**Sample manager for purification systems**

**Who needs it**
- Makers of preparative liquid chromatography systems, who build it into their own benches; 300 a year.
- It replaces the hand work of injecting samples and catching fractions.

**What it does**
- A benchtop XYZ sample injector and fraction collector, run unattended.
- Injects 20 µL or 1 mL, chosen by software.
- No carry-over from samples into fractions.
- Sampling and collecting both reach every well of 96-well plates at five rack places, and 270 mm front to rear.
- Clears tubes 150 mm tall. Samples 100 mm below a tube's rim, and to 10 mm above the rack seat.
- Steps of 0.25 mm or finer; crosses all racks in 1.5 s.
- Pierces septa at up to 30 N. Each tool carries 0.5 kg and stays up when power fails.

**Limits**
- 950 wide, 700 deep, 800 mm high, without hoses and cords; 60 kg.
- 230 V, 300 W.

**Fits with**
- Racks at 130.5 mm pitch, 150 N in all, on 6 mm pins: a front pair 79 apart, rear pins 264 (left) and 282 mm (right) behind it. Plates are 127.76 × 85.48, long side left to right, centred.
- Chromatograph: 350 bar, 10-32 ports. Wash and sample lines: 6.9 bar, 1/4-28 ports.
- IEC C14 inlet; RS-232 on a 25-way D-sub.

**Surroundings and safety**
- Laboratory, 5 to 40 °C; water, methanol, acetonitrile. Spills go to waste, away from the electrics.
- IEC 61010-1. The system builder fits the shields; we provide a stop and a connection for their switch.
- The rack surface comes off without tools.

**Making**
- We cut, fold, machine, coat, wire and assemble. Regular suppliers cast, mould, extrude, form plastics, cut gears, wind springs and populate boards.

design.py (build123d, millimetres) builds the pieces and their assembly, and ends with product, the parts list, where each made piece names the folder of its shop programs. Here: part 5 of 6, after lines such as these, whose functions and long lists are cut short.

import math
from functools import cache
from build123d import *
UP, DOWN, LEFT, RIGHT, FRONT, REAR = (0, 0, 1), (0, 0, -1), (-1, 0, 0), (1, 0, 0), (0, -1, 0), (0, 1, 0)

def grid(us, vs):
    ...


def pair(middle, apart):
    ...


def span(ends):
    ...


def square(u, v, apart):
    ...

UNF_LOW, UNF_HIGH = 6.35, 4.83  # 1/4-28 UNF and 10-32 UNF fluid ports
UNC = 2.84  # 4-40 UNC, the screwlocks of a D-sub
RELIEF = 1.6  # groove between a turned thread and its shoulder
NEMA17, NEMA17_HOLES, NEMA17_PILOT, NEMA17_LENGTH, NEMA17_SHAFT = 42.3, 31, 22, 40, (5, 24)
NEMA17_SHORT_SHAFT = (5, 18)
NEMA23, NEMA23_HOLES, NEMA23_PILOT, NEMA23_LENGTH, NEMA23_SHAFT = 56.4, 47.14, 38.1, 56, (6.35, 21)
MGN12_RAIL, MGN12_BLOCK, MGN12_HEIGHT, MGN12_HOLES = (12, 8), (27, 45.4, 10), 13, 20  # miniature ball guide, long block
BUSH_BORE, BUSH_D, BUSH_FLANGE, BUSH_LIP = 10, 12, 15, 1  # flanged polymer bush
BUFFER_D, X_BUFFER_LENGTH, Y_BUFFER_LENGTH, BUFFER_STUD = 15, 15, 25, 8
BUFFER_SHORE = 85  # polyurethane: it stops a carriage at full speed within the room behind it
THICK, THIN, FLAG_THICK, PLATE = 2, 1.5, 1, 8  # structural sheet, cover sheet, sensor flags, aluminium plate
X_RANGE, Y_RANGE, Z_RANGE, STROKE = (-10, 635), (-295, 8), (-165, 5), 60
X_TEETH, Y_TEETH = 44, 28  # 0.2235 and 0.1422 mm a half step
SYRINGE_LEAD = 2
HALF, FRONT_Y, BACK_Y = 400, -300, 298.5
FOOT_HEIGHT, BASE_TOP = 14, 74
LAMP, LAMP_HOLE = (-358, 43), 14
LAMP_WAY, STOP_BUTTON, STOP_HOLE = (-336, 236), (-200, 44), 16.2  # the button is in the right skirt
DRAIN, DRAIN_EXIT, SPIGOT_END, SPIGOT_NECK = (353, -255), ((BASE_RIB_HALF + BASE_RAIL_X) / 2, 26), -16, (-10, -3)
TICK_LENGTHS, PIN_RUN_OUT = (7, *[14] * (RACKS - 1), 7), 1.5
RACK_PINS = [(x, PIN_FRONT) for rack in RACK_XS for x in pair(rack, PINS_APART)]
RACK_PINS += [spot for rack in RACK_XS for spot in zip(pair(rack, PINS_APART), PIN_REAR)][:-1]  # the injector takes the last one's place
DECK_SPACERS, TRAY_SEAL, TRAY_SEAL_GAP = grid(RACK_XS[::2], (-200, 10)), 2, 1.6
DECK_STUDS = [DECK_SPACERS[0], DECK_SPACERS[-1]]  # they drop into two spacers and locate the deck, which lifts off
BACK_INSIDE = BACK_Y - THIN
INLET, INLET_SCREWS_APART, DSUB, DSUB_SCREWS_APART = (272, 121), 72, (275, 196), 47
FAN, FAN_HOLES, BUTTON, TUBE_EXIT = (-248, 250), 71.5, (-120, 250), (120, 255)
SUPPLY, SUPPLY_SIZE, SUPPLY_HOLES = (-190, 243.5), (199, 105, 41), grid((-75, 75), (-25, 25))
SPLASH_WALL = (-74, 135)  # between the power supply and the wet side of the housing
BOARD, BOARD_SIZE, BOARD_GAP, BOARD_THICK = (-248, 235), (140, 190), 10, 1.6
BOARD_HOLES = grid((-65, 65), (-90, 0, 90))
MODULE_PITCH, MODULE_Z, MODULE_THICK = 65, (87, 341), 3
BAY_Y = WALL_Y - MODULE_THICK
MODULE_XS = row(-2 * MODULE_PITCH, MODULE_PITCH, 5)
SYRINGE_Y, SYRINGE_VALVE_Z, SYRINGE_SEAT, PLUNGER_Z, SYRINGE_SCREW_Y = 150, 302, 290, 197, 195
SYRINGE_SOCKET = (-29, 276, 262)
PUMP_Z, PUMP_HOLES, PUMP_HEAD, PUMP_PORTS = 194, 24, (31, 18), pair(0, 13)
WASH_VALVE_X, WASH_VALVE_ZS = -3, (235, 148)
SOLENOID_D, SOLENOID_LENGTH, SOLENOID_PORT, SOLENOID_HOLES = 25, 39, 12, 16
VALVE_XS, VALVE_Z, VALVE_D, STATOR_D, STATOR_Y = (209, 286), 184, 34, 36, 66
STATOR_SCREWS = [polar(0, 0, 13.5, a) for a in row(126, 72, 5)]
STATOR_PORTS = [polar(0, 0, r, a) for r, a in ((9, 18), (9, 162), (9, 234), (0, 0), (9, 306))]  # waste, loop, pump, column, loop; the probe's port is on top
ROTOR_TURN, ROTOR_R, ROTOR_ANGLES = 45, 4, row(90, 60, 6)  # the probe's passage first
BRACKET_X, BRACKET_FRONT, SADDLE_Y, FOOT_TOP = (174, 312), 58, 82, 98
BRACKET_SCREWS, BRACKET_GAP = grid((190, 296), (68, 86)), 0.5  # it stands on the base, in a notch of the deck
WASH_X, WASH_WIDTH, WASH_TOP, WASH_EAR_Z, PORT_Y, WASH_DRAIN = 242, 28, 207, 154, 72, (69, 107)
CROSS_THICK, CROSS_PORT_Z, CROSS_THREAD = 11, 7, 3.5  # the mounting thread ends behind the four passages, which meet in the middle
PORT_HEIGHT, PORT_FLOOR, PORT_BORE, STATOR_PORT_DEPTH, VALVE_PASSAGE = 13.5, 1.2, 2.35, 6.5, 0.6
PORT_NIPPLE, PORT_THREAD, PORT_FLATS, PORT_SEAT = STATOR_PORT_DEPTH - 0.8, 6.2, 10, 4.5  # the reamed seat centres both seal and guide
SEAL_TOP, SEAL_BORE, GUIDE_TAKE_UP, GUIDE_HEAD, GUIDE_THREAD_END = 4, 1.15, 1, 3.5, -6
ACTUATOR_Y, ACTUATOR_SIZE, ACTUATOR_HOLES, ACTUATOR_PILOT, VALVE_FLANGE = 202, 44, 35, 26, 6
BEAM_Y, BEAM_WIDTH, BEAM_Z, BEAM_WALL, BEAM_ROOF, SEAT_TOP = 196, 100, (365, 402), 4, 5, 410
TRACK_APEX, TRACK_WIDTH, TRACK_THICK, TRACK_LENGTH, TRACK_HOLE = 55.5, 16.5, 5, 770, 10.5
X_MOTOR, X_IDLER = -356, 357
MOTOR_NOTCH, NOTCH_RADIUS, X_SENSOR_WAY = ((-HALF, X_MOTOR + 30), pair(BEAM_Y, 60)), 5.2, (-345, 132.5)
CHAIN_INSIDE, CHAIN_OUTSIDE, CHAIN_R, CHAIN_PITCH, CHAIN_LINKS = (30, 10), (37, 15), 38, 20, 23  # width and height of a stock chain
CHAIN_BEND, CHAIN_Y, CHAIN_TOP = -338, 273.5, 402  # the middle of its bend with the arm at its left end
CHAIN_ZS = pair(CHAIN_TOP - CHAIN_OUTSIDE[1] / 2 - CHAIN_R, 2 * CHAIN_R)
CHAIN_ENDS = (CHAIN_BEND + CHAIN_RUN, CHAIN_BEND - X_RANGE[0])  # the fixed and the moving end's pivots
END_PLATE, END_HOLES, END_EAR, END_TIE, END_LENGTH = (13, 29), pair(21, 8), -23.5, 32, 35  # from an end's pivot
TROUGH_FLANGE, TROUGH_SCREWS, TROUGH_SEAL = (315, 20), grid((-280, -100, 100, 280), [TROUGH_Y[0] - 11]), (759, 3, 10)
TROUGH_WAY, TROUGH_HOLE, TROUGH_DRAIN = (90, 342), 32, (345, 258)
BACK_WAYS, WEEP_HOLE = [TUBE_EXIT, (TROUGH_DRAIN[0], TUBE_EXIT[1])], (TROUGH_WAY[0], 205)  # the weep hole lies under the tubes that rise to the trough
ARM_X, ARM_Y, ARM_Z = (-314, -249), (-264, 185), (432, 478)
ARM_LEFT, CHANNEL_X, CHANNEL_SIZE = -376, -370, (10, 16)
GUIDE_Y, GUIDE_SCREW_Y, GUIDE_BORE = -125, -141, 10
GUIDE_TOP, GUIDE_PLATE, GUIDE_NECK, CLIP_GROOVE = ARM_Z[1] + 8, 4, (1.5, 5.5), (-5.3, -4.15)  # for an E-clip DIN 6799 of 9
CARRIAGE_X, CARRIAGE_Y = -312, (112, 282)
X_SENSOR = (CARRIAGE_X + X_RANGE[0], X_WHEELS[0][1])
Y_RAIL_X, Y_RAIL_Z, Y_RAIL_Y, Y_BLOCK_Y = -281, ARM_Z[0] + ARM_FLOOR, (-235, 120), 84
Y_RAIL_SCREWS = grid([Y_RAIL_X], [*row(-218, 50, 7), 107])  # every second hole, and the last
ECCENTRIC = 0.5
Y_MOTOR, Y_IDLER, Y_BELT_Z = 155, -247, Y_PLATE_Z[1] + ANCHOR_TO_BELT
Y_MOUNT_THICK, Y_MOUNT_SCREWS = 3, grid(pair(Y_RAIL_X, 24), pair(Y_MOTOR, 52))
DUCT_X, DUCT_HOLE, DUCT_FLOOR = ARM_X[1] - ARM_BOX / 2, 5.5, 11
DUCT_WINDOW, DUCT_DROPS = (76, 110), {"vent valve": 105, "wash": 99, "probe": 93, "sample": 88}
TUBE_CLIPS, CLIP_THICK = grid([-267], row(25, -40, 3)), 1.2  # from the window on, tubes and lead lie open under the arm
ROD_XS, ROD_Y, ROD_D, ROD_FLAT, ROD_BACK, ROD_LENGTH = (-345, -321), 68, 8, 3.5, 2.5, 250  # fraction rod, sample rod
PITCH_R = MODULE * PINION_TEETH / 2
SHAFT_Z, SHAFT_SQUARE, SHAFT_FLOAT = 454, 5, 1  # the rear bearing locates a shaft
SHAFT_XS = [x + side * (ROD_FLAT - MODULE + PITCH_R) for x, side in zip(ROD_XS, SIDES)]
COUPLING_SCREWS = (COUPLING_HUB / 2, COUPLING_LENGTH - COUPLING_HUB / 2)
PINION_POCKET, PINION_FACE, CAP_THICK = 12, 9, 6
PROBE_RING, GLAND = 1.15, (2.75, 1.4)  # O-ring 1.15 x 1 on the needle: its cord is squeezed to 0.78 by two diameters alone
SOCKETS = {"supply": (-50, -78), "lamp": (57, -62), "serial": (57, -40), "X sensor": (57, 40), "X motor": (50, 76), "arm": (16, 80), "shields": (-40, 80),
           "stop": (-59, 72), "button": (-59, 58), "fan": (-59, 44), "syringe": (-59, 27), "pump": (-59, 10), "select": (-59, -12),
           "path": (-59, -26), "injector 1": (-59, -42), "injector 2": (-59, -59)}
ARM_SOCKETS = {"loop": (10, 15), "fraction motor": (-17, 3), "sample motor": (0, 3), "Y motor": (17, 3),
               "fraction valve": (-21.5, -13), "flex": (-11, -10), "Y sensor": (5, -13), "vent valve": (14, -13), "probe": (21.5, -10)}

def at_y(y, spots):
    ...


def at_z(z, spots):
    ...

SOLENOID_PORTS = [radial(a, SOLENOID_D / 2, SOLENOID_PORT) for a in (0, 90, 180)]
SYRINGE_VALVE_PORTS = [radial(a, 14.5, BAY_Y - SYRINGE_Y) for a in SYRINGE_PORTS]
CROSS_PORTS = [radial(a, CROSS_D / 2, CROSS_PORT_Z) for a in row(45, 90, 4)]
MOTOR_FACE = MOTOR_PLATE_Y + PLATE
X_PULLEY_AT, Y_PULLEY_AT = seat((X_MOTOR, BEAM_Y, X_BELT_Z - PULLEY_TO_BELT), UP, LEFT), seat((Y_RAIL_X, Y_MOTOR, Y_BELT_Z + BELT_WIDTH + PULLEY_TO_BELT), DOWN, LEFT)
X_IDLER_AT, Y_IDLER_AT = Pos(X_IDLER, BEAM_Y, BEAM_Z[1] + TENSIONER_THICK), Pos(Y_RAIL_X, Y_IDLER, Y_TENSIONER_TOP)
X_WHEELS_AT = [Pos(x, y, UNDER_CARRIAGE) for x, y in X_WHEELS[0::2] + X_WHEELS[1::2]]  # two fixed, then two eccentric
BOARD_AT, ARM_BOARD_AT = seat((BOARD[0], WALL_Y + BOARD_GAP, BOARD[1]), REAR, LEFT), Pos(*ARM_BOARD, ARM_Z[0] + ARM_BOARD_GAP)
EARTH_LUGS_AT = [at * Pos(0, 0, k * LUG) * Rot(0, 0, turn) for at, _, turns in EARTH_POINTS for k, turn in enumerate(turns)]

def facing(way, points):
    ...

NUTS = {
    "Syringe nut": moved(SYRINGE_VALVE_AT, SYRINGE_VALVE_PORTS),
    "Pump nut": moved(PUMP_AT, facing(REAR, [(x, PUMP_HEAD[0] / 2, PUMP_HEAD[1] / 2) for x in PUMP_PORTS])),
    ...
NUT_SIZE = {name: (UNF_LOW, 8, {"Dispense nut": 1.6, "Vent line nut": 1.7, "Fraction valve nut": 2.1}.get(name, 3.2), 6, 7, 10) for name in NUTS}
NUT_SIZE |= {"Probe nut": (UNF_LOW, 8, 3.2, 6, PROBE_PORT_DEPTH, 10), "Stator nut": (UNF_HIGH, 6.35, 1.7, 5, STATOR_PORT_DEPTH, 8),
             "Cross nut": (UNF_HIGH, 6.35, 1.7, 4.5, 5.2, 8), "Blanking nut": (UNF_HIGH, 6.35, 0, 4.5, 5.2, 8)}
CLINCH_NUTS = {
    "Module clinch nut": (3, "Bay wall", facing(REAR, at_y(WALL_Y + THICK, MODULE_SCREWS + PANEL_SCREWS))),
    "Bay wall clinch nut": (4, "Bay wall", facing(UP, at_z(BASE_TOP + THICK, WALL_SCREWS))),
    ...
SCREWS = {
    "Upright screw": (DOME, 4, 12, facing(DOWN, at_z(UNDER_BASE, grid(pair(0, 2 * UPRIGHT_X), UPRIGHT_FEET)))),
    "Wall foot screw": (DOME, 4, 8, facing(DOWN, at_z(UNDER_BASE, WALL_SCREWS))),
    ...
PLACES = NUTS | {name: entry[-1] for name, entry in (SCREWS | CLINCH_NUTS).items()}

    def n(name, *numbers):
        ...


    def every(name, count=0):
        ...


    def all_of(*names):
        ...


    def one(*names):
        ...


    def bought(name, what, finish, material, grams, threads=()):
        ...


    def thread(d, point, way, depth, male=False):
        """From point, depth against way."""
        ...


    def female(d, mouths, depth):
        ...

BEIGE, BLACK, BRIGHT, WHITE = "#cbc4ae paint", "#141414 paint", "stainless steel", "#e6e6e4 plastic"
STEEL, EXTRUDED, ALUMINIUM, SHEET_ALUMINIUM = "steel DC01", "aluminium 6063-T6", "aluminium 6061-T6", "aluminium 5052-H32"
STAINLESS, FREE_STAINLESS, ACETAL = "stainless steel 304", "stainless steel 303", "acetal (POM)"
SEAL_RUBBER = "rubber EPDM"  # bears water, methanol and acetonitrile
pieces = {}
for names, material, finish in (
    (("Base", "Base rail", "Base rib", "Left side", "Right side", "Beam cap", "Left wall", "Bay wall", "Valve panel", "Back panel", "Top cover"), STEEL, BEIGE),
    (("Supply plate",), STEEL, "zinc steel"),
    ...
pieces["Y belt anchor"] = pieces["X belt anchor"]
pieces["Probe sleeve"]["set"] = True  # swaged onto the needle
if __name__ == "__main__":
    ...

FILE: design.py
    for name, threads in {  # where made pieces screw together
        "Rack pin": [thread(4, (0, 0, -PIN_RUN_OUT), UP, 5, True)],
        "Deck spacer": [thread(4, (0, 0, -PIN_RUN_OUT), UP, 5.5, True)],
        "Port body": [thread(6, (0, 0, PORT_HEIGHT), UP, PORT_THREAD), thread(UNF_HIGH, (0, 0, -RELIEF), UP, PORT_NIPPLE - RELIEF, True)],
        "Probe guide": [thread(6, (0, 0, -RELIEF), UP, -GUIDE_THREAD_END - RELIEF, True)],
    }.items():
        pieces[name]["threads"] = threads
    pieces |= {name: {"bought": f"{standard} M{m}x{length}", "finish": BRIGHT, "material": STAINLESS} for name, (standard, m, length, _) in SCREWS.items()}
    pieces |= {name: {"bought": f"CLINCH M{m}"} for name, (m, _, _) in CLINCH_NUTS.items()}
    pieces |= {name: {"bought": what} for name, what in {
        "Chain stud": "STUD M3x8", "Chain nut": "ISO4032 M3", "Earth stud": "STUD M4x10", "Board standoff": f"STANDOFF M3x{BOARD_GAP}", "Pump lock nut": "ISO10511 M3",
        "Earth nut": "ISO4032 M4", "Fan nut": "ISO4032 M4", "X wheel nut": "ISO4032 M6",
        "Tensioner washer": "ISO7089 M4", "Standoff washer": "ISO7089 M3", "Guide clip": "DIN6799 9",
        "Outer ring": "BEARING 624", "Inner ring": "BEARING 624", **dict.fromkeys(("Beam dowel", "Carriage dowel", "Nose dowel", "Cap dowel", "Guide dowel"), "ISO2338 3x10")}.items()}
    pieces |= {name: {"bought": what, "finish": BRIGHT, "material": STAINLESS} for name, what in {
        "Deck nut": "ISO4032 M4", "Pin nut": "ISO4032 M4", "Tag nut": "ISO4032 M3", "Wash station washer": "ISO7089 M3"}.items()}
    pieces["Deck stud"] = {"bought": "STUD M4x6", "finish": BRIGHT, "material": "stainless steel 420"}  # the hardened kind that clinches into stainless sheet
    pieces["Probe ring"] = {"bought": f"ORING {PROBE_RING}x1", "material": SEAL_RUBBER}
    for name, (d, _, bore, depth, _, _) in NUT_SIZE.items():
        low = d == UNF_LOW
        what = f"tube nut {'1/4-28' if low else '10-32, 414 bar,'} with ferrule and a bore of {bore}" if bore else "blanking plug 10-32, 414 bar"
        pieces |= bought(name, what, "#cfc6b4 plastic" if low else BRIGHT, "PP" if low else "stainless steel 316", 1.5, [thread(d, (0, 0, 2.5), UP, depth + 2.5, True)])
    SYRINGE_MODULE, INJECTOR = "stepper motor syringe drive 24 V 40 W with lead screw, 60 mm stroke and 3-port valve", "two-position injection valve 414 bar"
    ACTUATOR, SOLENOID = "valve actuator 24 V 25 W, gear motor with end sensors", "inert 3-way solenoid valve 24 V 2.6 W, 1/4-28"
    X_STEPPER, STEPPER = "stepper motor NEMA 23 x 56, 0.9 N m, 2 A", "stepper motor NEMA 17 x 40, 0.42 N m, 1.2 A"
    X_ROLLER, Y_GUIDE = "studded V guide wheel size 2 with ball bearing", f"miniature linear ball guide MGN12H, rail {span(Y_RAIL_Y)} long and tapped from below"
    Z_STEPPER, BELT = STEPPER + f", shaft {NEMA17_SHORT_SHAFT[1]} long", "open timing belt MXL 037, polyurethane with aramid cords, 53 N working tension"
    X_IDLE, Y_IDLE = f"idler pulley MXL {X_TEETH} teeth with ball bearings", f"idler pulley MXL {Y_TEETH} teeth with ball bearings"
    CHAIN = f"cable chain {CHAIN_INSIDE[1]} x {CHAIN_INSIDE[0]}, R {CHAIN_R}, {CHAIN_LINKS} links of {CHAIN_PITCH}, with end brackets"
    solenoid_threads = female(UNF_LOW, SOLENOID_PORTS, 7) + female(3, facing(DOWN, at_z(0, grid([0], pair(0, SOLENOID_HOLES)))), 7)
    motor_threads = female(3, facing(UP, at_z(0, square(0, 0, NEMA17_HOLES))), 6)
    for unit in (
        ("Foot", "rubber foot 25 x 14 with stud M5", "black rubber", "rubber", 14, [thread(5, (0, 0, 8), UP, 8, True)]),
        ("X buffer", f"polyurethane buffer {BUFFER_D} x {X_BUFFER_LENGTH}, {BUFFER_SHORE} Shore A, with stud M4", "black rubber", "TPU", 5, [thread(4, (0, 0, 0), UP, BUFFER_STUD, True)]),
        ("Y buffer", f"polyurethane buffer {BUFFER_D} x {Y_BUFFER_LENGTH}, {BUFFER_SHORE} Shore A, with stud M4", "black rubber", "TPU", 8, [thread(4, (0, 0, 0), UP, BUFFER_STUD, True)]),
        ("Tray seal", f"sealing washer 8 x 14 x {TRAY_SEAL}", "black rubber", SEAL_RUBBER, 0.3),
        ("Cover standoff", "hex standoff M3 x 10, male and female", "nickel", "brass C360", 2, [thread(3, (0, 0, 0), UP, 6, True), thread(3, (0, 0, 10), UP, 6)]),
        ("Pump grommet", "grommet 4.9 x 6.5 for 3 mm sheet", "black rubber", "rubber", 0.2),
        ("Tube clip", "open cable clip 10 x 3.6 for a screw M3", "black plastic", "PA6", 0.3),
        ("Pinion bush", f"flanged polymer plain bearing {BUSH_BORE} x {BUSH_D} x {CAP_THICK + BUSH_LIP}", "#4a4a4c plastic", "PA6", 0.4),
        ("Cable chain", CHAIN, "black plastic", "PA6-GF30", 105),
        ("Chain end", CHAIN, "black plastic", "PA6-GF30", 5),
        ("Chain tie", "cable tie 2.5 x 100", "black plastic", "PA6", 0.3),
        ("Trough seal", "self-adhesive EPDM sponge strip 10 x 3", "black rubber", "foam", 4),
        ("End seal", "self-adhesive EPDM sponge strip 10 x 1", "black rubber", "foam", 0.1),
        ("Trough grommet", "slit grommet 24 x 32 for 1.5 mm sheet", "black rubber", SEAL_RUBBER, 3),
        ("Flex clip", "self-adhesive clamp for flat cable 6 wide", "black plastic", "PA6", 0.4),
        ("Probe tag", "ring terminal M3", "tin", "copper", 0.6),
        ("Base grommet", "grommet 10.5 x 14 for 2 mm sheet", "black rubber", "rubber", 1),
        ("Tube grommet", "grommet 10.5 x 14 for 1.5 mm sheet", "black rubber", "rubber", 1),
        ("Drain grommet", "grommet 10.5 x 14 for 2 mm sheet", "black rubber", "rubber", 1),
        ("Lead grommet", "slit grommet 10.5 x 14 for 4 mm sheet", "black rubber", "rubber", 1),
        ("Power lamp", "snap-in indicator lamp 24 V 0.3 W, 14 mm", "black plastic", "PC", 5),
        ("Earth lug", "ring terminal M4", "tin", "copper", 1),
        ("Earth washer", "toothed lock washer DIN 6797 A, 4.3 x 8", "zinc steel", "spring steel", 0.1),
        ("Power supply", "enclosed power supply 100-240 V to 24 V 14 A, 336 W", "aluminium", SHEET_ALUMINIUM, 950, female(4, facing(DOWN, at_z(0, SUPPLY_HOLES)), 6)),
        ("Mains inlet", "mains inlet IEC C14 250 V 6 A with switch, fuses and filter", "black plastic", "PA6 V0", 110),
        ("Serial socket", "D-sub socket 25 ways for RS-232 and TTL", "zinc steel", STEEL, 14),
        ("Socket screw", "female screwlock 4-40 UNC for D-sub", "nickel", "brass C360", 0.9, [thread(UNC, (0, 0, 0), UP, 6.4, True), thread(UNC, (0, 0, 4.8), UP, 4)]),
        ("Socket nut", "nut 4-40 UNC", "nickel", "brass C360", 0.2, [thread(UNC, (0, 0, 1.6), UP, 1.6)]),
        ("Fan", "fan 80 x 25, 24 V 2 W", "black plastic", "PBT-GF30", 85),
        ("Reference button", "push button 7 mm, 24 V 0.5 A", "black plastic", "PA6", 3, [thread(7, (0, 0, 4.5), UP, 4.5, True)]),
        ("Button nut", "panel nut M7 x 0.75", "nickel", "brass C360", 0.8, [thread(7, (0, 0, 2), UP, 2)]),
        ("Loop tag", "size tag of a sample loop", "black plastic", "PP", 0.6),
        ("Stop button", "latching mushroom stop button 16 mm, two break contacts 24 V 2 A", "#c0281e plastic", "PA6", 23, [thread(16, (0, 0, 0), UP, 9, True)]),
        ("Stop nut", "panel nut M16 x 1", "nickel", "brass C360", 3, [thread(16, (0, 0, 3), UP, 3)]),
        ("Home sensor", "slotted optical sensor 5 V with leads", "black plastic", "PC", 2),
        ("Board spacer", "spacer 3.2 x 6 x 6", WHITE, "PA6", 0.2),
        ("Syringe plate", SYRINGE_MODULE, BLACK, SHEET_ALUMINIUM, 130, female(2, facing(REAR, at_y(0, grid(pair(0, 22), [SYRINGE_VALVE_Z - 2]))), MODULE_THICK)),
        ("Syringe drive", SYRINGE_MODULE, BLACK, ALUMINIUM, 1750),
        ("Syringe lead screw", SYRINGE_MODULE, BRIGHT, FREE_STAINLESS, 160),
        ("Syringe slide", SYRINGE_MODULE, "aluminium", ALUMINIUM, 110, [thread(3, (0, SYRINGE_Y + 4.5, 0), FRONT, 9)]),
        ("Syringe valve", SYRINGE_MODULE, "#c4c8d0 plastic", "PTFE", 30,
         female(UNF_LOW, [*SYRINGE_VALVE_PORTS, ((0, SYRINGE_SEAT - SYRINGE_VALVE_Z, BAY_Y - SYRINGE_Y), FRONT)], 7)),
        ("Syringe valve plug", SYRINGE_MODULE, WHITE, "PTFE", 8),
        ("Syringe barrel", "glass syringe 1 mL, 1/4-28", "clear", "glass", 9, [thread(UNF_LOW, (0, 0, 6), UP, 6, True)]),
        ("Plunger", "glass syringe 1 mL, 1/4-28", BRIGHT, "stainless steel 316", 8),
        ("Wash pump", "diaphragm liquid pump 24 V 6 W, 100 mL/min", "black plastic", "PP", 140,
         female(UNF_LOW, [((x, PUMP_HEAD[0] / 2, PUMP_HEAD[1] / 2), REAR) for x in PUMP_PORTS], 7)),
        ("Wash valve", SOLENOID, "#c9c9cb paint", "PTFE", 60, solenoid_threads),
        ("Vent valve", SOLENOID, "#c9c9cb paint", "PTFE", 60, solenoid_threads),
        ("Fraction valve", SOLENOID, "#3c3c40 paint", "PTFE", 60, solenoid_threads),
        ("Stator", INJECTOR, BRIGHT, "stainless steel 316", 80, female(UNF_HIGH, facing(UP, at_z(0, STATOR_PORTS)) + [((0, STATOR_D / 2, STATOR_Y - PORT_Y), REAR)], STATOR_PORT_DEPTH)),
        ("Stator ring", INJECTOR, BRIGHT, "stainless steel 316", 22),
        ("Valve body", INJECTOR, "#3a3b3d paint", ALUMINIUM, 230, female(4, facing(UP, at_z(0, STATOR_SCREWS)), 11)),
        ("Valve rotor", INJECTOR, BRIGHT, "stainless steel 316", 100),
        ("Actuator", ACTUATOR, BLACK, ALUMINIUM, 420, female(3, facing(UP, at_z(0, square(0, 0, ACTUATOR_HOLES))), 8)),
        ("Actuator shaft", ACTUATOR, "steel", "steel C45", 55),
        ("Inlet cross", "capillary cross 10-32, 414 bar", BRIGHT, "stainless steel 316", 19, female(UNF_HIGH, CROSS_PORTS, 5.2) + [thread(3, (0, 0, 0), DOWN, CROSS_THREAD)]),
        ("X track", f"V guide track size 2, hardened and ground, {TRACK_LENGTH} long", "steel", "bearing steel 100Cr6", 450),
        ("Y rail", Y_GUIDE, "steel", "bearing steel 100Cr6", 230, female(4, facing(DOWN, [(0, y, 0) for _, y in Y_RAIL_SCREWS]), MGN12_RAIL[1])),
        ("Y block", Y_GUIDE, "steel", "bearing steel 100Cr6", 54, female(3, facing(UP, at_z(MGN12_HEIGHT, square(0, 0, MGN12_HOLES))), 3.5)),
        ("X wheel", X_ROLLER, "steel", "bearing steel 100Cr6", 42),
        ("X stud", X_ROLLER, "steel", "steel C45", 22, [thread(6, (0, 0, 7.5), UP, 7.5, True)]),
        ("X eccentric", X_ROLLER, "steel", "steel C45", 24, [thread(6, (ECCENTRIC, 0, 15), UP, 9, True)]),
        ("X motor", X_STEPPER, BLACK, STEEL, 510, female(4, facing(UP, at_z(0, square(0, 0, NEMA23_HOLES))), 6)),
        ("X rotor", X_STEPPER, "steel", "steel C45", 190),
        ("Y motor", STEPPER, BLACK, STEEL, 215, motor_threads),
        ("Y rotor", STEPPER, "steel", "steel C45", 65),
        ("Z motor", Z_STEPPER, BLACK, STEEL, 215, motor_threads),
        ("Z rotor", Z_STEPPER, "steel", "steel C45", 65),
        ("X pulley", f"timing pulley MXL {X_TEETH} teeth", "aluminium", ALUMINIUM, 22, [thread(3, (NEMA23_SHAFT[0] / 2 + 4.5, 0, 3), RIGHT, 4.5)]),
        ("Y pulley", f"timing pulley MXL {Y_TEETH} teeth", "aluminium", ALUMINIUM, 10, [thread(3, (NEMA17_SHAFT[0] / 2 + 4.5, 0, 3), RIGHT, 4.5)]),
        ("X idler", X_IDLE, "aluminium", ALUMINIUM, 19),
        ("X idler hub", X_IDLE, "steel", "bearing steel 100Cr6", 5),
        ("Y idler", Y_IDLE, "aluminium", ALUMINIUM, 7),
        ("Y idler hub", Y_IDLE, "steel", "bearing steel 100Cr6", 2),
        ("X belt", BELT + ", 746 teeth", "black rubber", "TPU", 16),
        ("Y belt", BELT + ", 424 teeth", "black rubber", "TPU", 9),
        ("Coupling", "beam coupling 16 x 22, bores 4 and 5", "aluminium", ALUMINIUM, 10, female(3, facing(RIGHT, [(8, 0, z) for z in COUPLING_SCREWS]), 5.5)),
    ):
        pieces |= bought(*unit)

    bodies = {
        "frame": one("Base"),
        "arm": one("X carriage", "X belt anchor", "Belt clamp", "X flag", "Arm board", "Arm beam", "Nose dowel", "Y rail", "Nose plate", "Root plate", "Motor plate",
                   "Cable channel", "Guard bar", "Guide post", "Y motor", "Y tensioner", "Y idler hub", "Y belt", "Vent bracket", "Vent valve",
                   "Y motor mount", "Loop post", "Chain end", "Flex clip") + n("Chain tie", 2) + every("Tube clip", len(TUBE_CLIPS)) + n("Anchor screw", 1, 2)
        + [c for name in ("X stud", "X eccentric", "X wheel nut", "Y buffer", "Z motor") for c in every(name, 2)]
        + [c for name in ("Carriage dowel", "Board spacer", "Outer ring") for c in every(name, 4)] + n("Home sensor", 2)
        + all_of("Arm screw", "Plate screw", "X clamp screw", "X flag screw", "Arm board screw", "Y rail screw", "Y motor screw", "Y tensioner screw",
                 "Y idler screw", "Y sensor screw", "Z motor screw", "Nose screw", "Guard screw", "Channel screw", "Guide post screw", "Vent bracket screw",
                 "Vent valve screw", "Vent valve nut", "Vent line nut", "Y mount screw", "Loop post screw", "Y jack screw", "Clip screw", "Chain screw", "Post clinch nut"),
        "head": one("Y carriage", "Y block", "Y belt anchor", "Pinion cap", "Spring plate", "Y flag", "Flex carrier") + n("Flex clip", 2) + n("Belt clamp", 2) + n("Home sensor", 3, 4) + n("Anchor screw", 3, 4)
        + [c for name in ("Cap dowel", "Rod guide", "Rod shoe", "Shoe spring") for c in every(name, 2)] + every("Guide dowel", 4) + every("Pinion bush", 4)
        + all_of("Cap screw", "Guide screw", "Z sensor screw", "Y flag screw", "Y clamp screw", "Y block screw", "Spring plate screw", "Carrier screw"),
        "fraction rod": one("Z rod", "Z flag", "Valve holder", "Valve strap", "Fraction valve", "Dispense tube", "Sleeve holder") + n("Rod screw", 1, 2)
        + n("Z flag screw", 1, 2) + all_of("Strap screw", "Fraction valve screw", "Fraction valve nut", "Dispense nut"),
        "sample rod": n("Z rod", 2) + n("Z flag", 2) + one("Stop collar", "Insulation block", "Probe hub", "Probe needle", "Probe sleeve", "Probe nut")
        + one("Probe ring", "Probe tag", "Tag nut", "Hub screw", "Vent stub", "Collar screw") + n("Rod screw", 3) + n("Z flag screw", 3, 4),
        "X motor": one("X rotor", "X pulley", "X pulley screw"), "X idler": one("X idler"),
        "Y motor": one("Y rotor", "Y pulley", "Y pulley screw"), "Y idler": one("Y idler"),
        "tube guide": one("Tube guide", "Guide clip"),
        "plunger": one("Syringe slide", "Plunger", "Plunger screw"), "syringe screw": one("Syringe lead screw"), "syringe plug": one("Syringe valve plug"),
    }

    def joint(name, kind, on, moves, at, axis, *limits, **more):
        return {"name": name, "type": kind, "on": on, "moves": moves, "at": list(at), "axis": list(axis), **({"range": list(limits)} if limits else {}), **more}

    joints = [
        joint("X", "slide", "frame", "arm", (CARRIAGE_X, BEAM_Y, SEAT_TOP + TRACK_THICK / 2), RIGHT, *X_RANGE),
        joint("Y", "slide", "arm", "head", (Y_RAIL_X, Y_BLOCK_Y, Y_RAIL_Z + MGN12_RAIL[1]), REAR, *Y_RANGE),
        joint("X motor", "hinge", "frame", "X motor", X_PULLEY_AT.position, UP),
        joint("X idler", "hinge", "frame", "X idler", X_IDLER_AT.position, UP),
        joint("Y motor", "hinge", "arm", "Y motor", Y_PULLEY_AT.position, UP),
        joint("Y idler", "hinge", "arm", "Y idler", Y_IDLER_AT.position, UP),
        joint("tube guide", "hinge", "arm", "tube guide", (CHANNEL_X, GUIDE_Y, GUIDE_TOP - GUIDE_PLATE / 2), UP),
        joint("syringe", "slide", "frame", "plunger", (0, SYRINGE_SCREW_Y, PLUNGER_Z), UP, -STROKE, 0),
        joint("syringe screw", "hinge", "frame", "syringe screw", (0, SYRINGE_SCREW_Y, PLUNGER_Z), UP),
        joint("syringe valve", "hinge", "frame", "syringe plug", (0, SYRINGE_Y, SYRINGE_VALVE_Z), REAR, 0, 240),  # syringe to probe; at 120 pump to syringe; at 240 pump to probe
    ]
    couples = [
        {"follows": "syringe screw", "drive": "syringe", "ratio": -360 / SYRINGE_LEAD, "between": one("Syringe lead screw", "Syringe slide"), "unit": True},
    ]
    stops = [{"joint": "syringe", "at": end, "between": one("Syringe slide", "Syringe drive")} for end in (-STROKE, 0)]
    stops += [{"joint": "X", "at": end, "between": ["X carriage-1", buffer]} for end, buffer in zip(X_RANGE, every("X buffer", 2))]
    stops += [{"joint": "Y", "at": end, "between": [piece, buffer]} for end, piece, buffer in zip(Y_RANGE, one("Pinion cap", "Y carriage"), every("Y buffer", 2))]
    # Forces are the motors' pull-out and holding torques over the pitch radii; the X motor runs at 1.65 A, which spares its belt.
    drives = [
        {"joint": "X", "by": one("X motor", "X rotor"), "rated": 35, "peak": 52, "speed": 600},
        {"joint": "Y", "by": one("Y motor", "Y rotor"), "rated": 33, "peak": 46, "speed": 400},
        {"joint": "syringe", "by": one("Syringe drive", "Syringe lead screw"), "rated": 300, "peak": 400, "speed": 30},
        {"joint": "syringe valve", "by": one("Syringe drive", "Syringe valve plug"), "rated": 0.3, "peak": 0.5, "speed": 480},
    ]
    for k, axis in enumerate("XY", 1):
        couples += [{"follows": f"{axis} motor", "drive": axis, "between": [f"Belt clamp-{k}", f"{axis} pulley-1"], "belt": f"{axis} belt-1"},
                    {"follows": f"{axis} idler", "drive": f"{axis} motor", "between": one(f"{axis} idler", f"{axis} pulley"), "belt": f"{axis} belt-1"}]
    for k, at in enumerate(X_WHEELS_AT, 1):
        wheel = f"X wheel {k}"
        bodies[wheel] = n("X wheel", k)
        joints.append(joint(wheel, "hinge", "arm", wheel, at.position, UP))
        couples.append({"follows": wheel, "drive": "X", "between": [*bodies[wheel], f"X track-{(k + 1) // 2}"], "friction": True})  # they only roll
    for k, (rod, side, top, foot) in enumerate((("fraction", -1, "Sleeve holder-1", "Valve holder-1"), ("sample", 1, "Stop collar-1", "Insulation block-1")), 1):
        z, pinion, shaft, centre = f"Z {rod}", f"{rod} pinion", f"{rod} shaft", (SHAFT_XS[k - 1], ROD_Y, SHAFT_Z)
        bodies[pinion] = n("Pinion", k)
        bodies[shaft] = [f"{name}-{k}" for name in ("Square shaft", "Coupling", "Z rotor")] + n("Inner ring", k, k + 2) + n("Shaft journal", k, k + 2)
        bodies[shaft] += n("Coupling screw", 2 * k - 1, 2 * k)
        joints += [joint(z, "slide", "head", f"{rod} rod", (ROD_XS[k - 1], ROD_Y, SHAFT_Z), UP, *Z_RANGE, holds_by=[f"Rod shoe-{k}", f"Z rod-{k}"]),
                   joint(pinion, "hinge", "head", pinion, centre, REAR), joint(shaft, "hinge", "arm", shaft, centre, REAR)]
        couples += [{"follows": pinion, "drive": z, "ratio": side * math.degrees(1 / PITCH_R), "between": [f"Pinion-{k}", f"Z rod-{k}"]},
                    {"follows": shaft, "drive": pinion, "ratio": 1, "between": [f"Square shaft-{k}", f"Pinion-{k}"]}]
        stops += [{"joint": z, "at": Z_RANGE[0], "between": [top, "Rod guide-1"]}, {"joint": z, "at": Z_RANGE[1], "between": [foot, "Rod guide-2"]}]
        drives.append({"joint": z, "by": [f"Z motor-{k}", f"Z rotor-{k}"], "rated": 43, "peak": 60, "speed": 300})
    for k, x in enumerate(VALVE_XS, 1):
        bodies[f"injector {k}"] = [f"Valve rotor-{k}", f"Actuator shaft-{k}"]
        joints.append(joint(f"injector {k}", "hinge", "frame", f"injector {k}", (x, SADDLE_Y, VALVE_Z), REAR, 0, ROTOR_TURN))
        drives.append({"joint": f"injector {k}", "by": [f"Actuator-{k}", f"Actuator shaft-{k}"], "rated": 1.5, "peak": 2.5, "speed": 240})

    # Every screw and nut on the moving bodies, and every set screw, goes in with threadlocker, which is no join here
    joins = [[c, "Base-1", "weld"] for c in every("Base rail", 2) + every("Base rib", 2)]  # spot welds
    joins += [[f"Foot post-{k}", f"Base rail-{(k + 1) // 2}", "weld"] for k in range(1, 5)] + [["Trough spigot-1", "Chain trough-1", "weld"]]
    joins += [["Drain spigot-1", "Drip tray-1", "weld"], ["Drain barb-1", "Wash station-1", "weld"]]  # hot air
    joins += [[guest, host, "glue"] for guest, host in zip(one("Name plate") + every("Flex clip", 2), one("Front rail", "Cable channel", "Flex carrier"))]  # adhesive film
    joins += [[strip, "Chain trough-1", "glue"] for strip in one("Trough seal") + every("End seal", 2)]  # adhesive film
    joins += [["Dispense tube-1", "Dispense nut-1", "crimp"]]  # the nut's ferrule squeezes the tube and lets go again
    joins += [[c, "Probe hub-1", "weld"] for c in one("Probe needle", "Probe sleeve", "Vent stub")]  # by laser, without filler
    joins += [["Deck-1", spacer, "rests"] for spacer in every("Deck spacer", len(DECK_SPACERS))]
    joins += [[guest, host, "snap"] for guest, host in zip(one("Base grommet", "Drain grommet", "Power lamp", "Trough grommet", "Lead grommet", "Pump grommet", "Guide clip"),
                                                           one("Base", "Base", "Base", "Chain trough", "X beam", "Pump plate", "Tube guide"))]
    joins += [[grommet, "Back panel-1", "snap"] for grommet in every("Tube grommet", len(BACK_WAYS))]
    joins += [["Chain tie-1", "Cable chain-1", "tie"], ["Chain tie-2", "Chain end-1", "tie"]]
    joins += [[f"Valve clamp-{k}", f"Valve body-{k}", "clamp"] for k in (1, 2)]
    # Clinch nuts, studs and standoffs are pressed until the sheet flows into their undercuts
    joins += [[c, f"{sheet}-1", "press"] for name, (_, sheet, _) in CLINCH_NUTS.items() for c in every(name)]
    for host, guests in {
        "Chain trough-1": every("Chain stud", 2), "Base-1": n("Earth stud", 1, 2), "Left side-1": n("Earth stud", 3), "Back panel-1": n("Earth stud", 4),
        "Deck-1": every("Deck stud", len(DECK_STUDS)), "Bay wall-1": every("Board standoff", len(BOARD_HOLES)), "X beam-1": every("Beam dowel", 4),
        "X carriage-1": every("Carriage dowel", 4), "Arm beam-1": one("Nose dowel"),
        "Y carriage-1": every("Cap dowel", 2) + every("Guide dowel", 4) + n("Pinion bush", 3, 4), "Pinion cap-1": n("Pinion bush", 1, 2),
        "Nose plate-1": n("Outer ring", 1, 2), "Root plate-1": n("Outer ring", 3, 4),
        "Square shaft-1": n("Shaft journal", 1, 3), "Square shaft-2": n("Shaft journal", 2, 4),
    }.items():
        joins += [[guest, host, "press"] for guest in guests]

    # ------------------------------------------------------------ order of assembly
    def put(what, way=None, travel=40):
        return [{"put": [what] if isinstance(what, str) else what, **({"from": list(way), "travel": travel} if way else {})}]

    def led(what, *moves):
        return [{"put": [what] if isinstance(what, str) else what, "path": [list(move) for move in moves]}]

    def fasten(name, *numbers):
        """Puts in the screws or nuts of that name, one step for each way."""
        length, places = SCREWS[name][2] if name in SCREWS else 8, PLACES[name]
        ways = {}
        for k in numbers or range(1, len(places) + 1):
            ways.setdefault(tuple(round(w, 4) for w in places[k - 1][1]), []).append(f"{name}-{k}")
        return [step for way, names in ways.items() for step in put(names, way, length + 2)]

    def group(name, steps, way, travel):
        return [{"group": name, "steps": steps}] + put("@" + name, way, travel)

    def bearings(numbers, way):
        return [s for k in numbers for s in put([f"Outer ring-{k}", f"Inner ring-{k}"], way, 10)]

    def earth(k, way, *lugs):
        steps = put(f"Earth stud-{k}", [-w for w in way], 12)
        return steps + [s for name in (*n("Earth lug", *lugs), f"Earth washer-{k}", f"Earth nut-{k}") for s in put(name, way, 15)]

    def belt(axis):  # an open length, led round both pulleys to its anchor
        return [{"put": one(f"{axis} belt"), "in_place": "threaded"}]

    def tied(copy):
        return [{"put": [copy], "in_place": "tied"}]

    def side_frame(hand, k, outward, inward):
        steps = put(f"{hand} upright-1") + put(f"{hand} rail-1", outward) + fasten("Rail screw", *range(4 * k - 3, 4 * k + 1)) + fasten("Rail face screw", k)
        steps += put(f"Corner post-{k}", inward) + fasten("Post side screw", 2 * k - 1, 2 * k) + put(f"X buffer-{k}", inward, 12)
        steps += put(f"Standoff washer-{k}", outward, 10) + put(f"Cover standoff-{k}", outward, 10)
        return group(f"{hand} frame", steps, outward, 80) + fasten("Beam screw", *range(4 * k - 3, 4 * k + 1))

    wheels = [s for k in (1, 2) for s in put([f"X wheel-{k}", f"X stud-{k}"], DOWN, 12)]
    wheels += [s for k in (1, 2) for s in put([f"X wheel-{k + 2}", f"X eccentric-{k}"], DOWN, 20)] + put(every("X wheel nut", 2), UP, 30)
    head = (put("Y carriage-1") + put(every("Cap dowel", 2), FRONT, 10) + put(n("Pinion bush", 3, 4), FRONT, 25) + put(n("Guide dowel", 1, 2), UP, 10) + put(n("Guide dowel", 3, 4), DOWN, 10)
            + put("Rod guide-1", UP) + put("Rod guide-2", DOWN) + fasten("Guide screw") + put(n("Home sensor", 3, 4), REAR, 60) + fasten("Z sensor screw")
            + put("Y flag-1", REAR, 70) + fasten("Y flag screw") + put(every("Z rod", 2), UP, 90) + put(every("Pinion", 2), FRONT)
            + group("pinion cap", put("Pinion cap-1") + put(n("Pinion bush", 1, 2), REAR, 10), FRONT, 40) + fasten("Cap screw")
            + put(every("Rod shoe", 2), REAR, 70) + put(every("Shoe spring", 2), REAR, 60) + put("Spring plate-1", REAR, 50) + fasten("Spring plate screw")
            + group("flex carrier", put("Flex carrier-1") + put("Flex clip-2", DOWN, 10), REAR, 50) + fasten("Carrier screw")
            + put(one("Sleeve holder", "Stop collar"), UP, 15) + fasten("Rod screw", 2) + fasten("Collar screw")
            + group("fraction foot", put("Valve holder-1") + put("Z flag-1", REAR) + fasten("Z flag screw", 1, 2)
                    + group("fraction valve", put("Valve strap-1") + put("Fraction valve-1", FRONT) + fasten("Fraction valve screw") + fasten("Fraction valve nut")
                            + group("dispense tube", put("Dispense nut-1") + put("Dispense tube-1", DOWN, 20), DOWN, 15), REAR, 60)
                    + fasten("Strap screw"), DOWN, 40) + fasten("Rod screw", 1)
            + group("sample foot", put("Insulation block-1") + put("Z flag-2", REAR) + fasten("Z flag screw", 3, 4) + fasten("Probe nut"), DOWN, 160) + fasten("Rod screw", 3)
            + put("Probe ring-1", DOWN, 20) + group("probe", put("Probe hub-1") + put("Probe needle-1", DOWN, 35) + put("Probe sleeve-1", DOWN, 120)
                                                    + put("Vent stub-1", RIGHT, 5), DOWN, 140)
            + fasten("Hub screw") + put("Probe tag-1", FRONT, 10) + put("Tag nut-1", FRONT, 10)
            + put(one("Y rail", "Y block"), DOWN, 210) + fasten("Y block screw") + put("Y belt anchor-1", UP) + fasten("Anchor screw", 3, 4))
    root = (put("X carriage-1") + put(every("Carriage dowel", 4), UP, 10) + wheels
            + group("root plate", put("Root plate-1") + bearings((3, 4), FRONT) + put("Y buffer-2", FRONT, 12) + put("Home sensor-2", FRONT) + fasten("Y sensor screw"), UP, 20)
            + group("Z motors", put("Motor plate-1") + [s for k in (1, 2) for s in put([f"Z motor-{k}", f"Z rotor-{k}"], REAR, 30)] + fasten("Z motor screw")
                    + put(every("Coupling", 2), FRONT, 20) + fasten("Coupling screw", 1, 3), UP, 60) + fasten("Plate screw")
            + put("X belt anchor-1", DOWN) + fasten("Anchor screw", 1, 2) + put("X flag-1", DOWN) + fasten("X flag screw")
            + put(every("Board spacer", 4), UP, 60) + put("Arm board-1", UP, 60) + fasten("Arm board screw"))
    beam = (put("Arm beam-1") + put(every("Tube clip", len(TUBE_CLIPS)), DOWN, 15) + fasten("Clip screw") + put("Nose dowel-1", FRONT, 10)
            + group("Y motor", put("Y motor mount-1") + put(one("Y motor", "Y rotor"), UP, 30) + fasten("Y motor screw")
                    + put("Y pulley-1", DOWN, 20) + fasten("Y pulley screw"), UP, 30) + fasten("Y mount screw"))
    vent = put("Vent bracket-1") + put("Vent valve-1", FRONT, 15) + fasten("Vent valve screw") + fasten("Vent valve nut") + fasten("Vent line nut")
    arm = (beam + group("head", head, LEFT, 70) + fasten("Y rail screw")
           + put("Y tensioner-1", FRONT) + fasten("Y tensioner screw") + put(one("Y idler", "Y idler hub"), FRONT) + fasten("Y idler screw")
           + belt("Y") + led("Belt clamp-2", (-2, 0, 0), (0, 10, 0), (-28, 0, 0), (0, 0, 60)) + fasten("Y clamp screw")
           + [{"group": "root", "steps": root}] + led("@root", (0, 0, -6), (0, 120, 0)) + fasten("Arm screw")
           + [s for k in (1, 2) for s in group(f"shaft {k}", put(f"Square shaft-{k}") + put(f"Shaft journal-{k}", FRONT, 12)
                                                  + put(f"Shaft journal-{k + 2}", REAR, 12), FRONT, 460)] + fasten("Coupling screw", 2, 4)
           + put("Guard bar-1", LEFT) + fasten("Guard screw", 2)
           + group("nose", put("Nose plate-1") + bearings((1, 2), REAR) + put("Y buffer-1", REAR, 12), FRONT, 40) + fasten("Nose screw") + fasten("Guard screw", 1)
           + fasten("Y jack screw") + group("vent valve", vent, DOWN, 220) + fasten("Vent bracket screw")
           + group("channel", put("Cable channel-1") + put("Flex clip-1", DOWN, 10) + put("Guide post-1", UP) + fasten("Guide post screw") + put("Tube guide-1", UP, 10)
                   + put("Guide clip-1", REAR, 20), LEFT, 30) + fasten("Channel screw"))
    gantry = (put("X beam-1") + put(n("Beam dowel", 1, 2), LEFT, 10) + put(n("Beam dowel", 3, 4), RIGHT, 10) + put(every("X track", 2), UP, 20) + fasten("Track screw")
              + put(one("X motor", "X rotor"), DOWN, 70) + fasten("X motor screw") + group("X pulley", put("X pulley-1"), UP, 25) + fasten("X pulley screw")
              + put(one("Home sensor", "Lead grommet"), UP) + fasten("X sensor screw")
              + group("arm", arm, RIGHT, 800)
              + group("X tensioner", put("X tensioner-1") + put(one("X idler", "X idler hub"), UP) + fasten("X idler screw"), UP, 30)
              + put(every("Tensioner washer", 2), UP, 20) + fasten("X tensioner screw") + belt("X")
              + led("Belt clamp-1", (0, 2, 0), (100, 0, 0), (0, 0, 30)) + fasten("X clamp screw")
              + side_frame("Left", 1, LEFT, RIGHT) + side_frame("Right", 2, RIGHT, LEFT) + fasten("X jack screw"))
    chain = (put(one("Cable chain", "Chain end")) + group("loop post", put("Loop post-1") + fasten("Post clinch nut"), UP, 40) + fasten("Chain screw")
             + tied("Chain tie-1") + tied("Chain tie-2"))
    trough = (put("Chain trough-1") + put("Trough spigot-1", DOWN, 20) + put(every("Chain stud", 2), DOWN, 12) + put("Trough grommet-1", FRONT, 10)
              + put("Trough seal-1", REAR, 10) + put("End seal-1", LEFT, 10) + put("End seal-2", RIGHT, 10)
              + group("chain", chain, UP, 110) + put(every("Chain nut", 2), UP, 15))
    injectors = []
    for k in (1, 2):
        valve = put([f"{name}-{k}" for name in ("Valve body", "Valve rotor", "Stator ring", "Stator")]) + fasten("Stator screw", *range(5 * k - 4, 5 * k + 1))
        valve += put([f"Actuator-{k}", f"Actuator shaft-{k}"], REAR, 25) + fasten("Actuator screw", *range(4 * k - 3, 4 * k + 1))
        injectors += [{"group": f"injector {k}", "steps": valve}] + led(f"@injector {k}", (0, 0, 7), (0, 250, 0)) + put(f"Valve clamp-{k}", UP) + fasten("Clamp screw", 2 * k - 1, 2 * k)
        injectors += fasten("Stator nut", *range(5 * k - 4, 5 * k + 1)) + [s for name in ("Port body", "Port seal", "Probe guide") for s in put(f"{name}-{k}", UP, 25)]

    deck = put("Deck-1") + put(every("Deck stud", len(DECK_STUDS)), UP, 20) + put(every("Rack pin", len(RACK_PINS)), UP, 10) + put(every("Pin nut", len(RACK_PINS)), DOWN, 10)
    order = (
        put("Base-1") + [s for k in (1, 2) for s in group(f"base rail {k}", put(f"Base rail-{k}") + put(n("Foot post", 2 * k - 1, 2 * k), UP, 60), DOWN, 70)]
        + put(every("Base rib", 2), DOWN, 70) + fasten("Supply clinch nut") + earth(1, UP, 1) + earth(2, UP, 2, 3)
        + put(every("Foot", 4), DOWN, 12) + put("Power lamp-1", FRONT, 30) + put("Base grommet-1", UP, 15) + put("Drain grommet-1", REAR, 15)
        + put("Stop button-1", RIGHT, 30) + put("Stop nut-1", LEFT, 35)
        + group("supply", put("Supply plate-1") + put("Power supply-1", UP) + fasten("Supply screw"), UP, 40) + fasten("Supply plate screw")
        + group("bay wall", put("Bay wall-1") + put(every("Board standoff", len(BOARD_HOLES)), FRONT, 12) + fasten("Module clinch nut") + fasten("Bay wall clinch nut"), FRONT, 60)
        + fasten("Wall foot screw") + put("Valve panel-1", FRONT) + fasten("Panel screw")
        + group("left wall", put("Left wall-1") + fasten("Left wall clinch nut"), FRONT, 80) + fasten("Left wall foot screw")
        + group("tray", put("Drip tray-1") + put("Drain spigot-1", DOWN), UP, 320) + put(every("Tray seal", len(DECK_SPACERS + BRACKET_SCREWS)), UP, 20)
        + put(every("Deck spacer", len(DECK_SPACERS)), UP, 20) + put(every("Deck nut", len(DECK_SPACERS)), DOWN, 70) + put(every("Bracket spacer", len(BRACKET_SCREWS)), UP, 20)
        + put(every("Blank plate", 2), FRONT, 100)
        + put(one("Syringe plate", "Syringe drive", "Syringe lead screw", "Syringe slide", "Syringe valve", "Syringe valve plug"), FRONT, 200) + fasten("Syringe valve screw")
        + group("wash pump", put("Pump plate-1") + put("Pump grommet-1", FRONT, 10) + put("Wash pump-1", FRONT, 75) + fasten("Pump screw")
                + put(every("Pump lock nut", 4), REAR, 10) + fasten("Pump nut"), FRONT, 140)
        + group("wash valves", put("Valve plate-1") + put(every("Wash valve", 2), FRONT, 15) + fasten("Wash valve screw") + fasten("Wash valve nut"), FRONT, 60)
        + fasten("Module screw") + fasten("Syringe nut") + led(one("Syringe barrel", "Plunger"), (0, 0, -8), (0, -80, 0)) + fasten("Plunger screw")
        + put("Injector bracket-1", UP) + fasten("Bracket screw") + injectors + group("wash station", put("Wash station-1") + put("Drain barb-1", RIGHT, 12), FRONT, 40)
        + put(every("Wash station washer", 2), FRONT, 20) + fasten("Wash station screw") + put(every("Cover spacer", 2), FRONT)
        + group("cover bar", put("Cover bar-1") + group("cross", put("Inlet cross-1") + fasten("Cross nut") + fasten("Blanking nut"), FRONT, 10) + fasten("Cross screw"), FRONT, 30) + fasten("Cover bar screw")
        + put("Loop tag-1", FRONT)
        + group("gantry", gantry, UP, 330) + fasten("Upright screw") + fasten("Wall head screw") + fasten("Left wall head screw")
        + put("Controller board-1", REAR, 130) + fasten("Board screw") + group("trough", trough, REAR, 100)
        + led(every("Trough screw", len(TROUGH_SCREWS)), (0, 0, -80), (0, 120, 0)) + fasten("Loop post screw")
        + group("left side", put("Left side-1") + fasten("Inlet clinch nut") + put("Serial socket-1", LEFT, 60) + put(every("Socket screw", 2), LEFT, 10)
                + put(every("Socket nut", 2), RIGHT, 10) + earth(3, RIGHT, 4) + put("Mains inlet-1", LEFT, 60) + fasten("Inlet screw"), LEFT, 60)
        + put("Beam cap-1", LEFT, 50) + put(["Right side-1", "Beam cap-2"], RIGHT, 50)
        + group("front rail", put("Front rail-1") + put("Name plate-1", FRONT, 10) + fasten("Name plate screw"), FRONT, 30) + fasten("Post front screw")
        + group("back", put("Back panel-1") + fasten("Cover clinch nut") + earth(4, FRONT, 5) + put("Fan-1", FRONT) + fasten("Fan screw") + put(every("Fan nut", 4), FRONT, 10)
                + put("Reference button-1", FRONT, 10) + put(one("Button nut") + every("Tube grommet", len(BACK_WAYS)), REAR, 10), REAR, 50)
        + fasten("Back screw") + fasten("Back top screw") + put("Top cover-1", UP, 60) + fasten("Cover screw") + fasten("Hood screw")
        + [{"group": "deck", "steps": deck}] + led("@deck", (0, 0, 12), (0, -400, 0)))

    # ------------------------------------------------------------ cables and tubes
    # Rails:
    #   230 V 1.5 A  mains inlet (switch, fuses, filter) to the power supply; earth to the base's stud and the supply's case
    #   earth        straps from the base's second stud to the left side and the back panel, which enclose the mains; all other metal by masked screw joints
    #   24 V 14 A    power supply to the controller's fuse F1 of 10 A; from there by F2 of 1 A to lamp, fan, 5 V converter and the starting resistor
    #   24 V 8 A     motor rail, through relay K1: steppers and valve actuators, whose drivers limit the current; by F3 of 1 A the wash pump and wash valves,
    #                by F4 of 0.5 A the arm's valves, by switch Q3 and F5 of 2.5 A the syringe drive, by F6 of 1 A the stop button
    #   5 V 0.5 A    converter on the controller: processor, serial ports, home sensors, liquid sensing
    # Loads and inputs, with their driver and cable:
    #   X motor 1.65 A, stepper driver U5, lead "X motor"; X home sensor, processor input, lead "X sensor"
    #   Y motor and both Z motors 1.2 A, stepper drivers U6 to U8, the "arm" cable (three flexible 8-core cables on one plug) to the arm board, then a lead each
    #   Y home sensor, vent valve and the probe's oscillator: "arm" cable, arm board, a lead each
    #   both Z home sensors: "arm" cable, arm board, the flat cable in the channel; fraction valve: "arm" cable, arm board, a lead in the black sleeve
    #   syringe drive 1.7 A with its own drivers, RS-485 port U4, lead "syringe"
    #   valve actuators 1 A with end sensors, bridges U9 and U10, leads "injector 1" and "injector 2"
    #   wash pump 0.25 A and all four solenoid valves 0.11 A, low-side switches Q5 to Q9, leads "pump", "select", "path" and "arm"
    #   stop button, lead "stop": one contact lies in the coil of K1, which the motor rail itself holds, the other in the starting circuit
    #   shield switch, socket "shields": its two contacts lie in series with the stop button's
    #   reference button, processor input, lead "button"; fan and lamp on 24 V; RS-232 port U3, lead "serial"
    # After a stop the rail stays dead until the reference button is pressed; the processor then charges it through 22 ohms, K1 closes, and all axes home.
    # Until then the syringe drive, pump, valves and drivers are switched off: the rail draws under 0.1 A and reaches 21.8 V, where K1 needs 18.
    # The processor reads the rail, the coil and each stepper driver's stall output. There are no encoders; without power the rods' shoes hold them with about 12 N.
    # The shields are the builder's. Their switch closes pins 1 to 2 and 3 to 4 of a JST XH socket, which leaves us open: until then the motor rail stays dead
    # A lead is drawn as one strand for all its cores and without its plugs
    CORD, TUBING, CAPILLARY = "black rubber", "#e4e6ee plastic", BRIGHT

    def passes(body, point, way):
        return [body, [round(c, 1) for c in Vector(point)], [round(w, 3) for w in Vector(way).normalized()]]

    def laid(body, radius, *corners):
        """Straight runs from corner to corner, joined by bends of that radius."""
        points = [Vector(c) for c in corners]
        ways = [(b - a).normalized() for a, b in zip(points, points[1:])]
        through = [passes(body, points[0], ways[0])]
        for point, before, after in zip(points[1:], ways, ways[1:]):
            reach = radius * math.tan(math.radians(before.get_angle(after)) / 2)
            through += [passes(body, point - before * reach, before), passes(body, point + after * reach, after)]
        return through + [passes(body, points[-1], ways[-1])]

    def draped(before, body, points, after=()):
        """Hangs freely through points, from the last of before to the first of after."""
        chain = [Vector(p) for p in (before[-1][1], *points, after[0][1] if after else points[-1])]
        ways = [(b - a).normalized() + ((c - b).normalized() if c != b else Vector()) for a, b, c in zip(chain, chain[1:], chain[2:])]
        return before + [passes(body, p, way) for p, way in zip(points, ways)] + list(after)

    def out_of(body, nut, k):
        point, way = (Vector(v) for v in NUTS[nut][k - 1])
        return [passes(body, point + way * rise, way) for rise in (0, NUT_SIZE[nut][-1])]

    def back(through):
        return [[body, point, [-w for w in way]] for body, point, way in through[::-1]]

    def into(body, nut, k):
        return back(out_of(body, nut, k))

    def cable(d, finish, through):
        return {"d": d, "finish": finish, "through": through}

    def socket(name, place=BOARD_AT, table=SOCKETS):
        return tuple((place * Pos(*table[name], BOARD_THICK)).position)

    def lead(name, d, lane, *corners):
        """From a socket of the controller straight out to its lane, and on from there."""
        x, y, z = socket(name)
        return cable(d, CORD, laid("frame", 3.5 * d, (x, y, z), (x, lane, z), *[[z if c is None else c for c in corner] for corner in corners]))

    def floor_lead(name, lane, x, z, *end):
        """Down beside the power supply, along the base, and up to the unit."""
        drop, floor = SPLASH_WALL[0] + 8, BASE_TOP + 2
        return lead(name, 3, lane, (drop, lane, None), (drop, lane, floor), (x, lane, floor), (x, lane, z), *end)

    def arm_lead(name, d, level, *corners):
        x, y, z = socket(name, ARM_BOARD_AT, ARM_SOCKETS)
        return laid("arm", 3.5 * d, (x, y, z), (x, y, level), *corners)

    # The strands lie side by side in the chain, all on its middle radius.
    # For each: its place in the trough's grommet, its place across the chain, and the x where it rises behind the carriage.
    STRANDS = {"sample": ((-6, 1), -13, -254), "wash": ((-2, 5.5), -9.5, -257.2), "sleeve": ((-1, -5.5), -4.3, -262.5),
               0: ((7, -5), 2, -268), 1: ((7, 0), 7, -273), 2: ((7, 5), 12, -278)}
    RISE_Y = CARRIAGE_Y[1] + 7

    def through_chain(name, radius, before, top, *after):
        """By the corners before to the trough's grommet, through the chain, up behind the carriage to top, and on by the corners after."""
        (u, v), across, rise = STRANDS[name]
        x, y, z, (low, high) = TROUGH_WAY[0] + u, CHAIN_Y + across, TROUGH_WAY[1] + v, CHAIN_ZS
        fixed = laid("frame", radius, *before, (x, WEEP_HOLE[1], z), (x, y, z), (CHAIN_ENDS[0] + END_LENGTH + 6, y, low), (CHAIN_BEND, y, low))
        bend = [passes("frame", (CHAIN_BEND - CHAIN_R, y, low + CHAIN_R), UP), passes("frame", (CHAIN_BEND, y, high), RIGHT)]
        return fixed + bend + laid("arm", radius, (CHAIN_ENDS[1] + 1, y, high), (CHAIN_ENDS[1] + END_LENGTH, y, high), (rise, RISE_Y, high), (rise, RISE_Y, top), *after)

    def duct(name, x, level, end):
        """The corners of a run through the arm's hollow side and out by its window."""
        return (x, DUCT_DROPS[name], level), (x, DUCT_DROPS[name], end)

    def barrel(lug):
        return tuple((lug * Pos(14, 0, 2)).position)

    lead_x, tube_x, in_clips, last_clip = DUCT_X - 1.6, DUCT_X + 1, ARM_Z[0] - 1.8, TUBE_CLIPS[-1][1] - 5

    terminal_x, terminal_z, inlet_x = SUPPLY[0] - SUPPLY_SIZE[0] / 2 + 8.5, BASE_TOP + THICK + 20, 48 - HALF
    live, neutral, earth, _, minus, _, plus = (SUPPLY[1] + 35 - 10 * k for k in range(7))
    cables = [cable(2.5, colour, laid("frame", 9, (inlet_x, y, z), (terminal_x, y, z), (terminal_x, y, terminal_z)))
              for colour, y, z in (("brown plastic", live, 140), ("blue plastic", neutral, 132), ("green plastic", earth + 1.5, 124))]
    mains, to_side, to_back, side_lug, back_lug = (barrel(lug) for lug in EARTH_LUGS_AT)
    drop = mains[0] + 13
    cables += [cable(2.5, "green plastic", laid("frame", 9, *corners)) for corners in (
        ((inlet_x, earth + 1.5, 112), (drop, earth + 1.5, 112), (drop, mains[1], 112), (drop, *mains[1:]), mains),
        (side_lug, (*side_lug[:2], 122), (to_side[0], side_lug[1], 122), (to_side[0], side_lug[1], to_side[2]), to_side),
        (back_lug, (*back_lug[:2], to_back[2]), (back_lug[0], 275, to_back[2]), (to_back[0], 245, to_back[2]), to_back))]
    # The controller faces the rear, so its pins count from right to left: pin 1 of the supply's socket, on the right, is minus.
    for colour, y, side in (("red plastic", plus, -1), ("black plastic", minus, 1)):
        x, face, z = socket("supply")
        x += 2 * side
        cables.append(cable(3, colour, laid("frame", 10, (terminal_x, y, terminal_z), (terminal_x, y, 130), (x, y, 130), (x, y, z), (x, face, z))))
    (way_x, way_y), (lamp_y, stop_y), (gap_x, drain_z) = X_SENSOR_WAY, pair(LAMP_WAY[1], 4), DRAIN_EXIT
    cables += [
        lead("lamp", 3, lamp_y, (LAMP_WAY[0], lamp_y, None), (LAMP_WAY[0], lamp_y, LAMP[1]), (LAMP_WAY[0], 200, LAMP[1]), (LAMP[0], 175, LAMP[1]), (LAMP[0], FRONT_Y + 24, LAMP[1])),
        lead("serial", 4, DSUB[0], (9 - HALF, *DSUB)),
        lead("X sensor", 2.5, 200, (way_x, 200, None), (way_x, way_y, None), (way_x, way_y, 397), (X_SENSOR[0] - 3, way_y, 397)),
        lead("X motor", 5, BEAM_Y + 9, (X_MOTOR, BEAM_Y + 9, None), (X_MOTOR, BEAM_Y + 9, BEAM_Z[1] - BEAM_ROOF - NEMA23_LENGTH - 3)),
        lead("stop", 3.5, stop_y, (LAMP_WAY[0], stop_y, None), *at_z(STOP_BUTTON[1], [(LAMP_WAY[0], stop_y), (gap_x, stop_y), (gap_x, STOP_BUTTON[0]), (HALF - 27, STOP_BUTTON[0])])),
        lead("button", 3, 256, (BUTTON[0], 256, None), (BUTTON[0], 256, BUTTON[1]), (BUTTON[0], BACK_INSIDE - 17, BUTTON[1])),
        lead("fan", 2.5, BACK_INSIDE - 13, (FAN[0] + 40, BACK_INSIDE - 13, None)),
        lead("syringe", 5, 222, (-60, 222, None), (-60, SYRINGE_SOCKET[1], None), SYRINGE_SOCKET),
        floor_lead("pump", 248, MODULE_XS[3], PUMP_Z, (MODULE_XS[3], BAY_Y + 66, PUMP_Z)),
        *[floor_lead(name, lane, MODULE_XS[4] + WASH_VALVE_X, z, (MODULE_XS[4] + WASH_VALVE_X, BAY_Y + 7, z))
          for name, lane, z in zip(("select", "path"), (240, 232), WASH_VALVE_ZS)],
        *[floor_lead(f"injector {k + 1}", 262 + 10 * k, x, VALVE_Z - 18) for k, x in enumerate(VALVE_XS)],
    ]

    # the arm's cables, which bend at 8.4 diameters in the chain, and the leads from the arm board
    (x, y, z), (loop_x, loop_y, loop_z) = socket("arm"), socket("loop", ARM_BOARD_AT, ARM_SOCKETS)
    for k in range(3):
        along, level, top, lane = 6 - 6 * k, TROUGH_WAY[1] + STRANDS[k][0][1], 474 - 6 * k, WEEP_HOLE[1]
        before = [(x - along, y, z), (x - along, lane, z + 5 * k - 5), (x + 60, lane, z + 5 * k - 5), (x + 140, lane, level)]
        cables.append(cable(4.5, "grey plastic", through_chain(k, 13.5, before, top, (loop_x + along - 1, loop_y, top), (loop_x + along - 1, loop_y, loop_z))))
    plug_y, plug_z = MOTOR_FACE + NEMA17_LENGTH + 3, SHAFT_Z + 9
    cables += [cable(3, CORD, through) for through in (
        arm_lead("fraction motor", 3, plug_z, (SHAFT_XS[0], plug_y + 13, plug_z), (SHAFT_XS[0], plug_y, plug_z)),
        arm_lead("sample motor", 3, plug_z, (SHAFT_XS[1], plug_y, plug_z)),
        arm_lead("Y motor", 3, 536, (Y_RAIL_X, Y_MOTOR - 9, 536), (Y_RAIL_X, Y_MOTOR - 9, ARM_Z[1] + Y_MOUNT_THICK + NEMA17_LENGTH + 3)))]
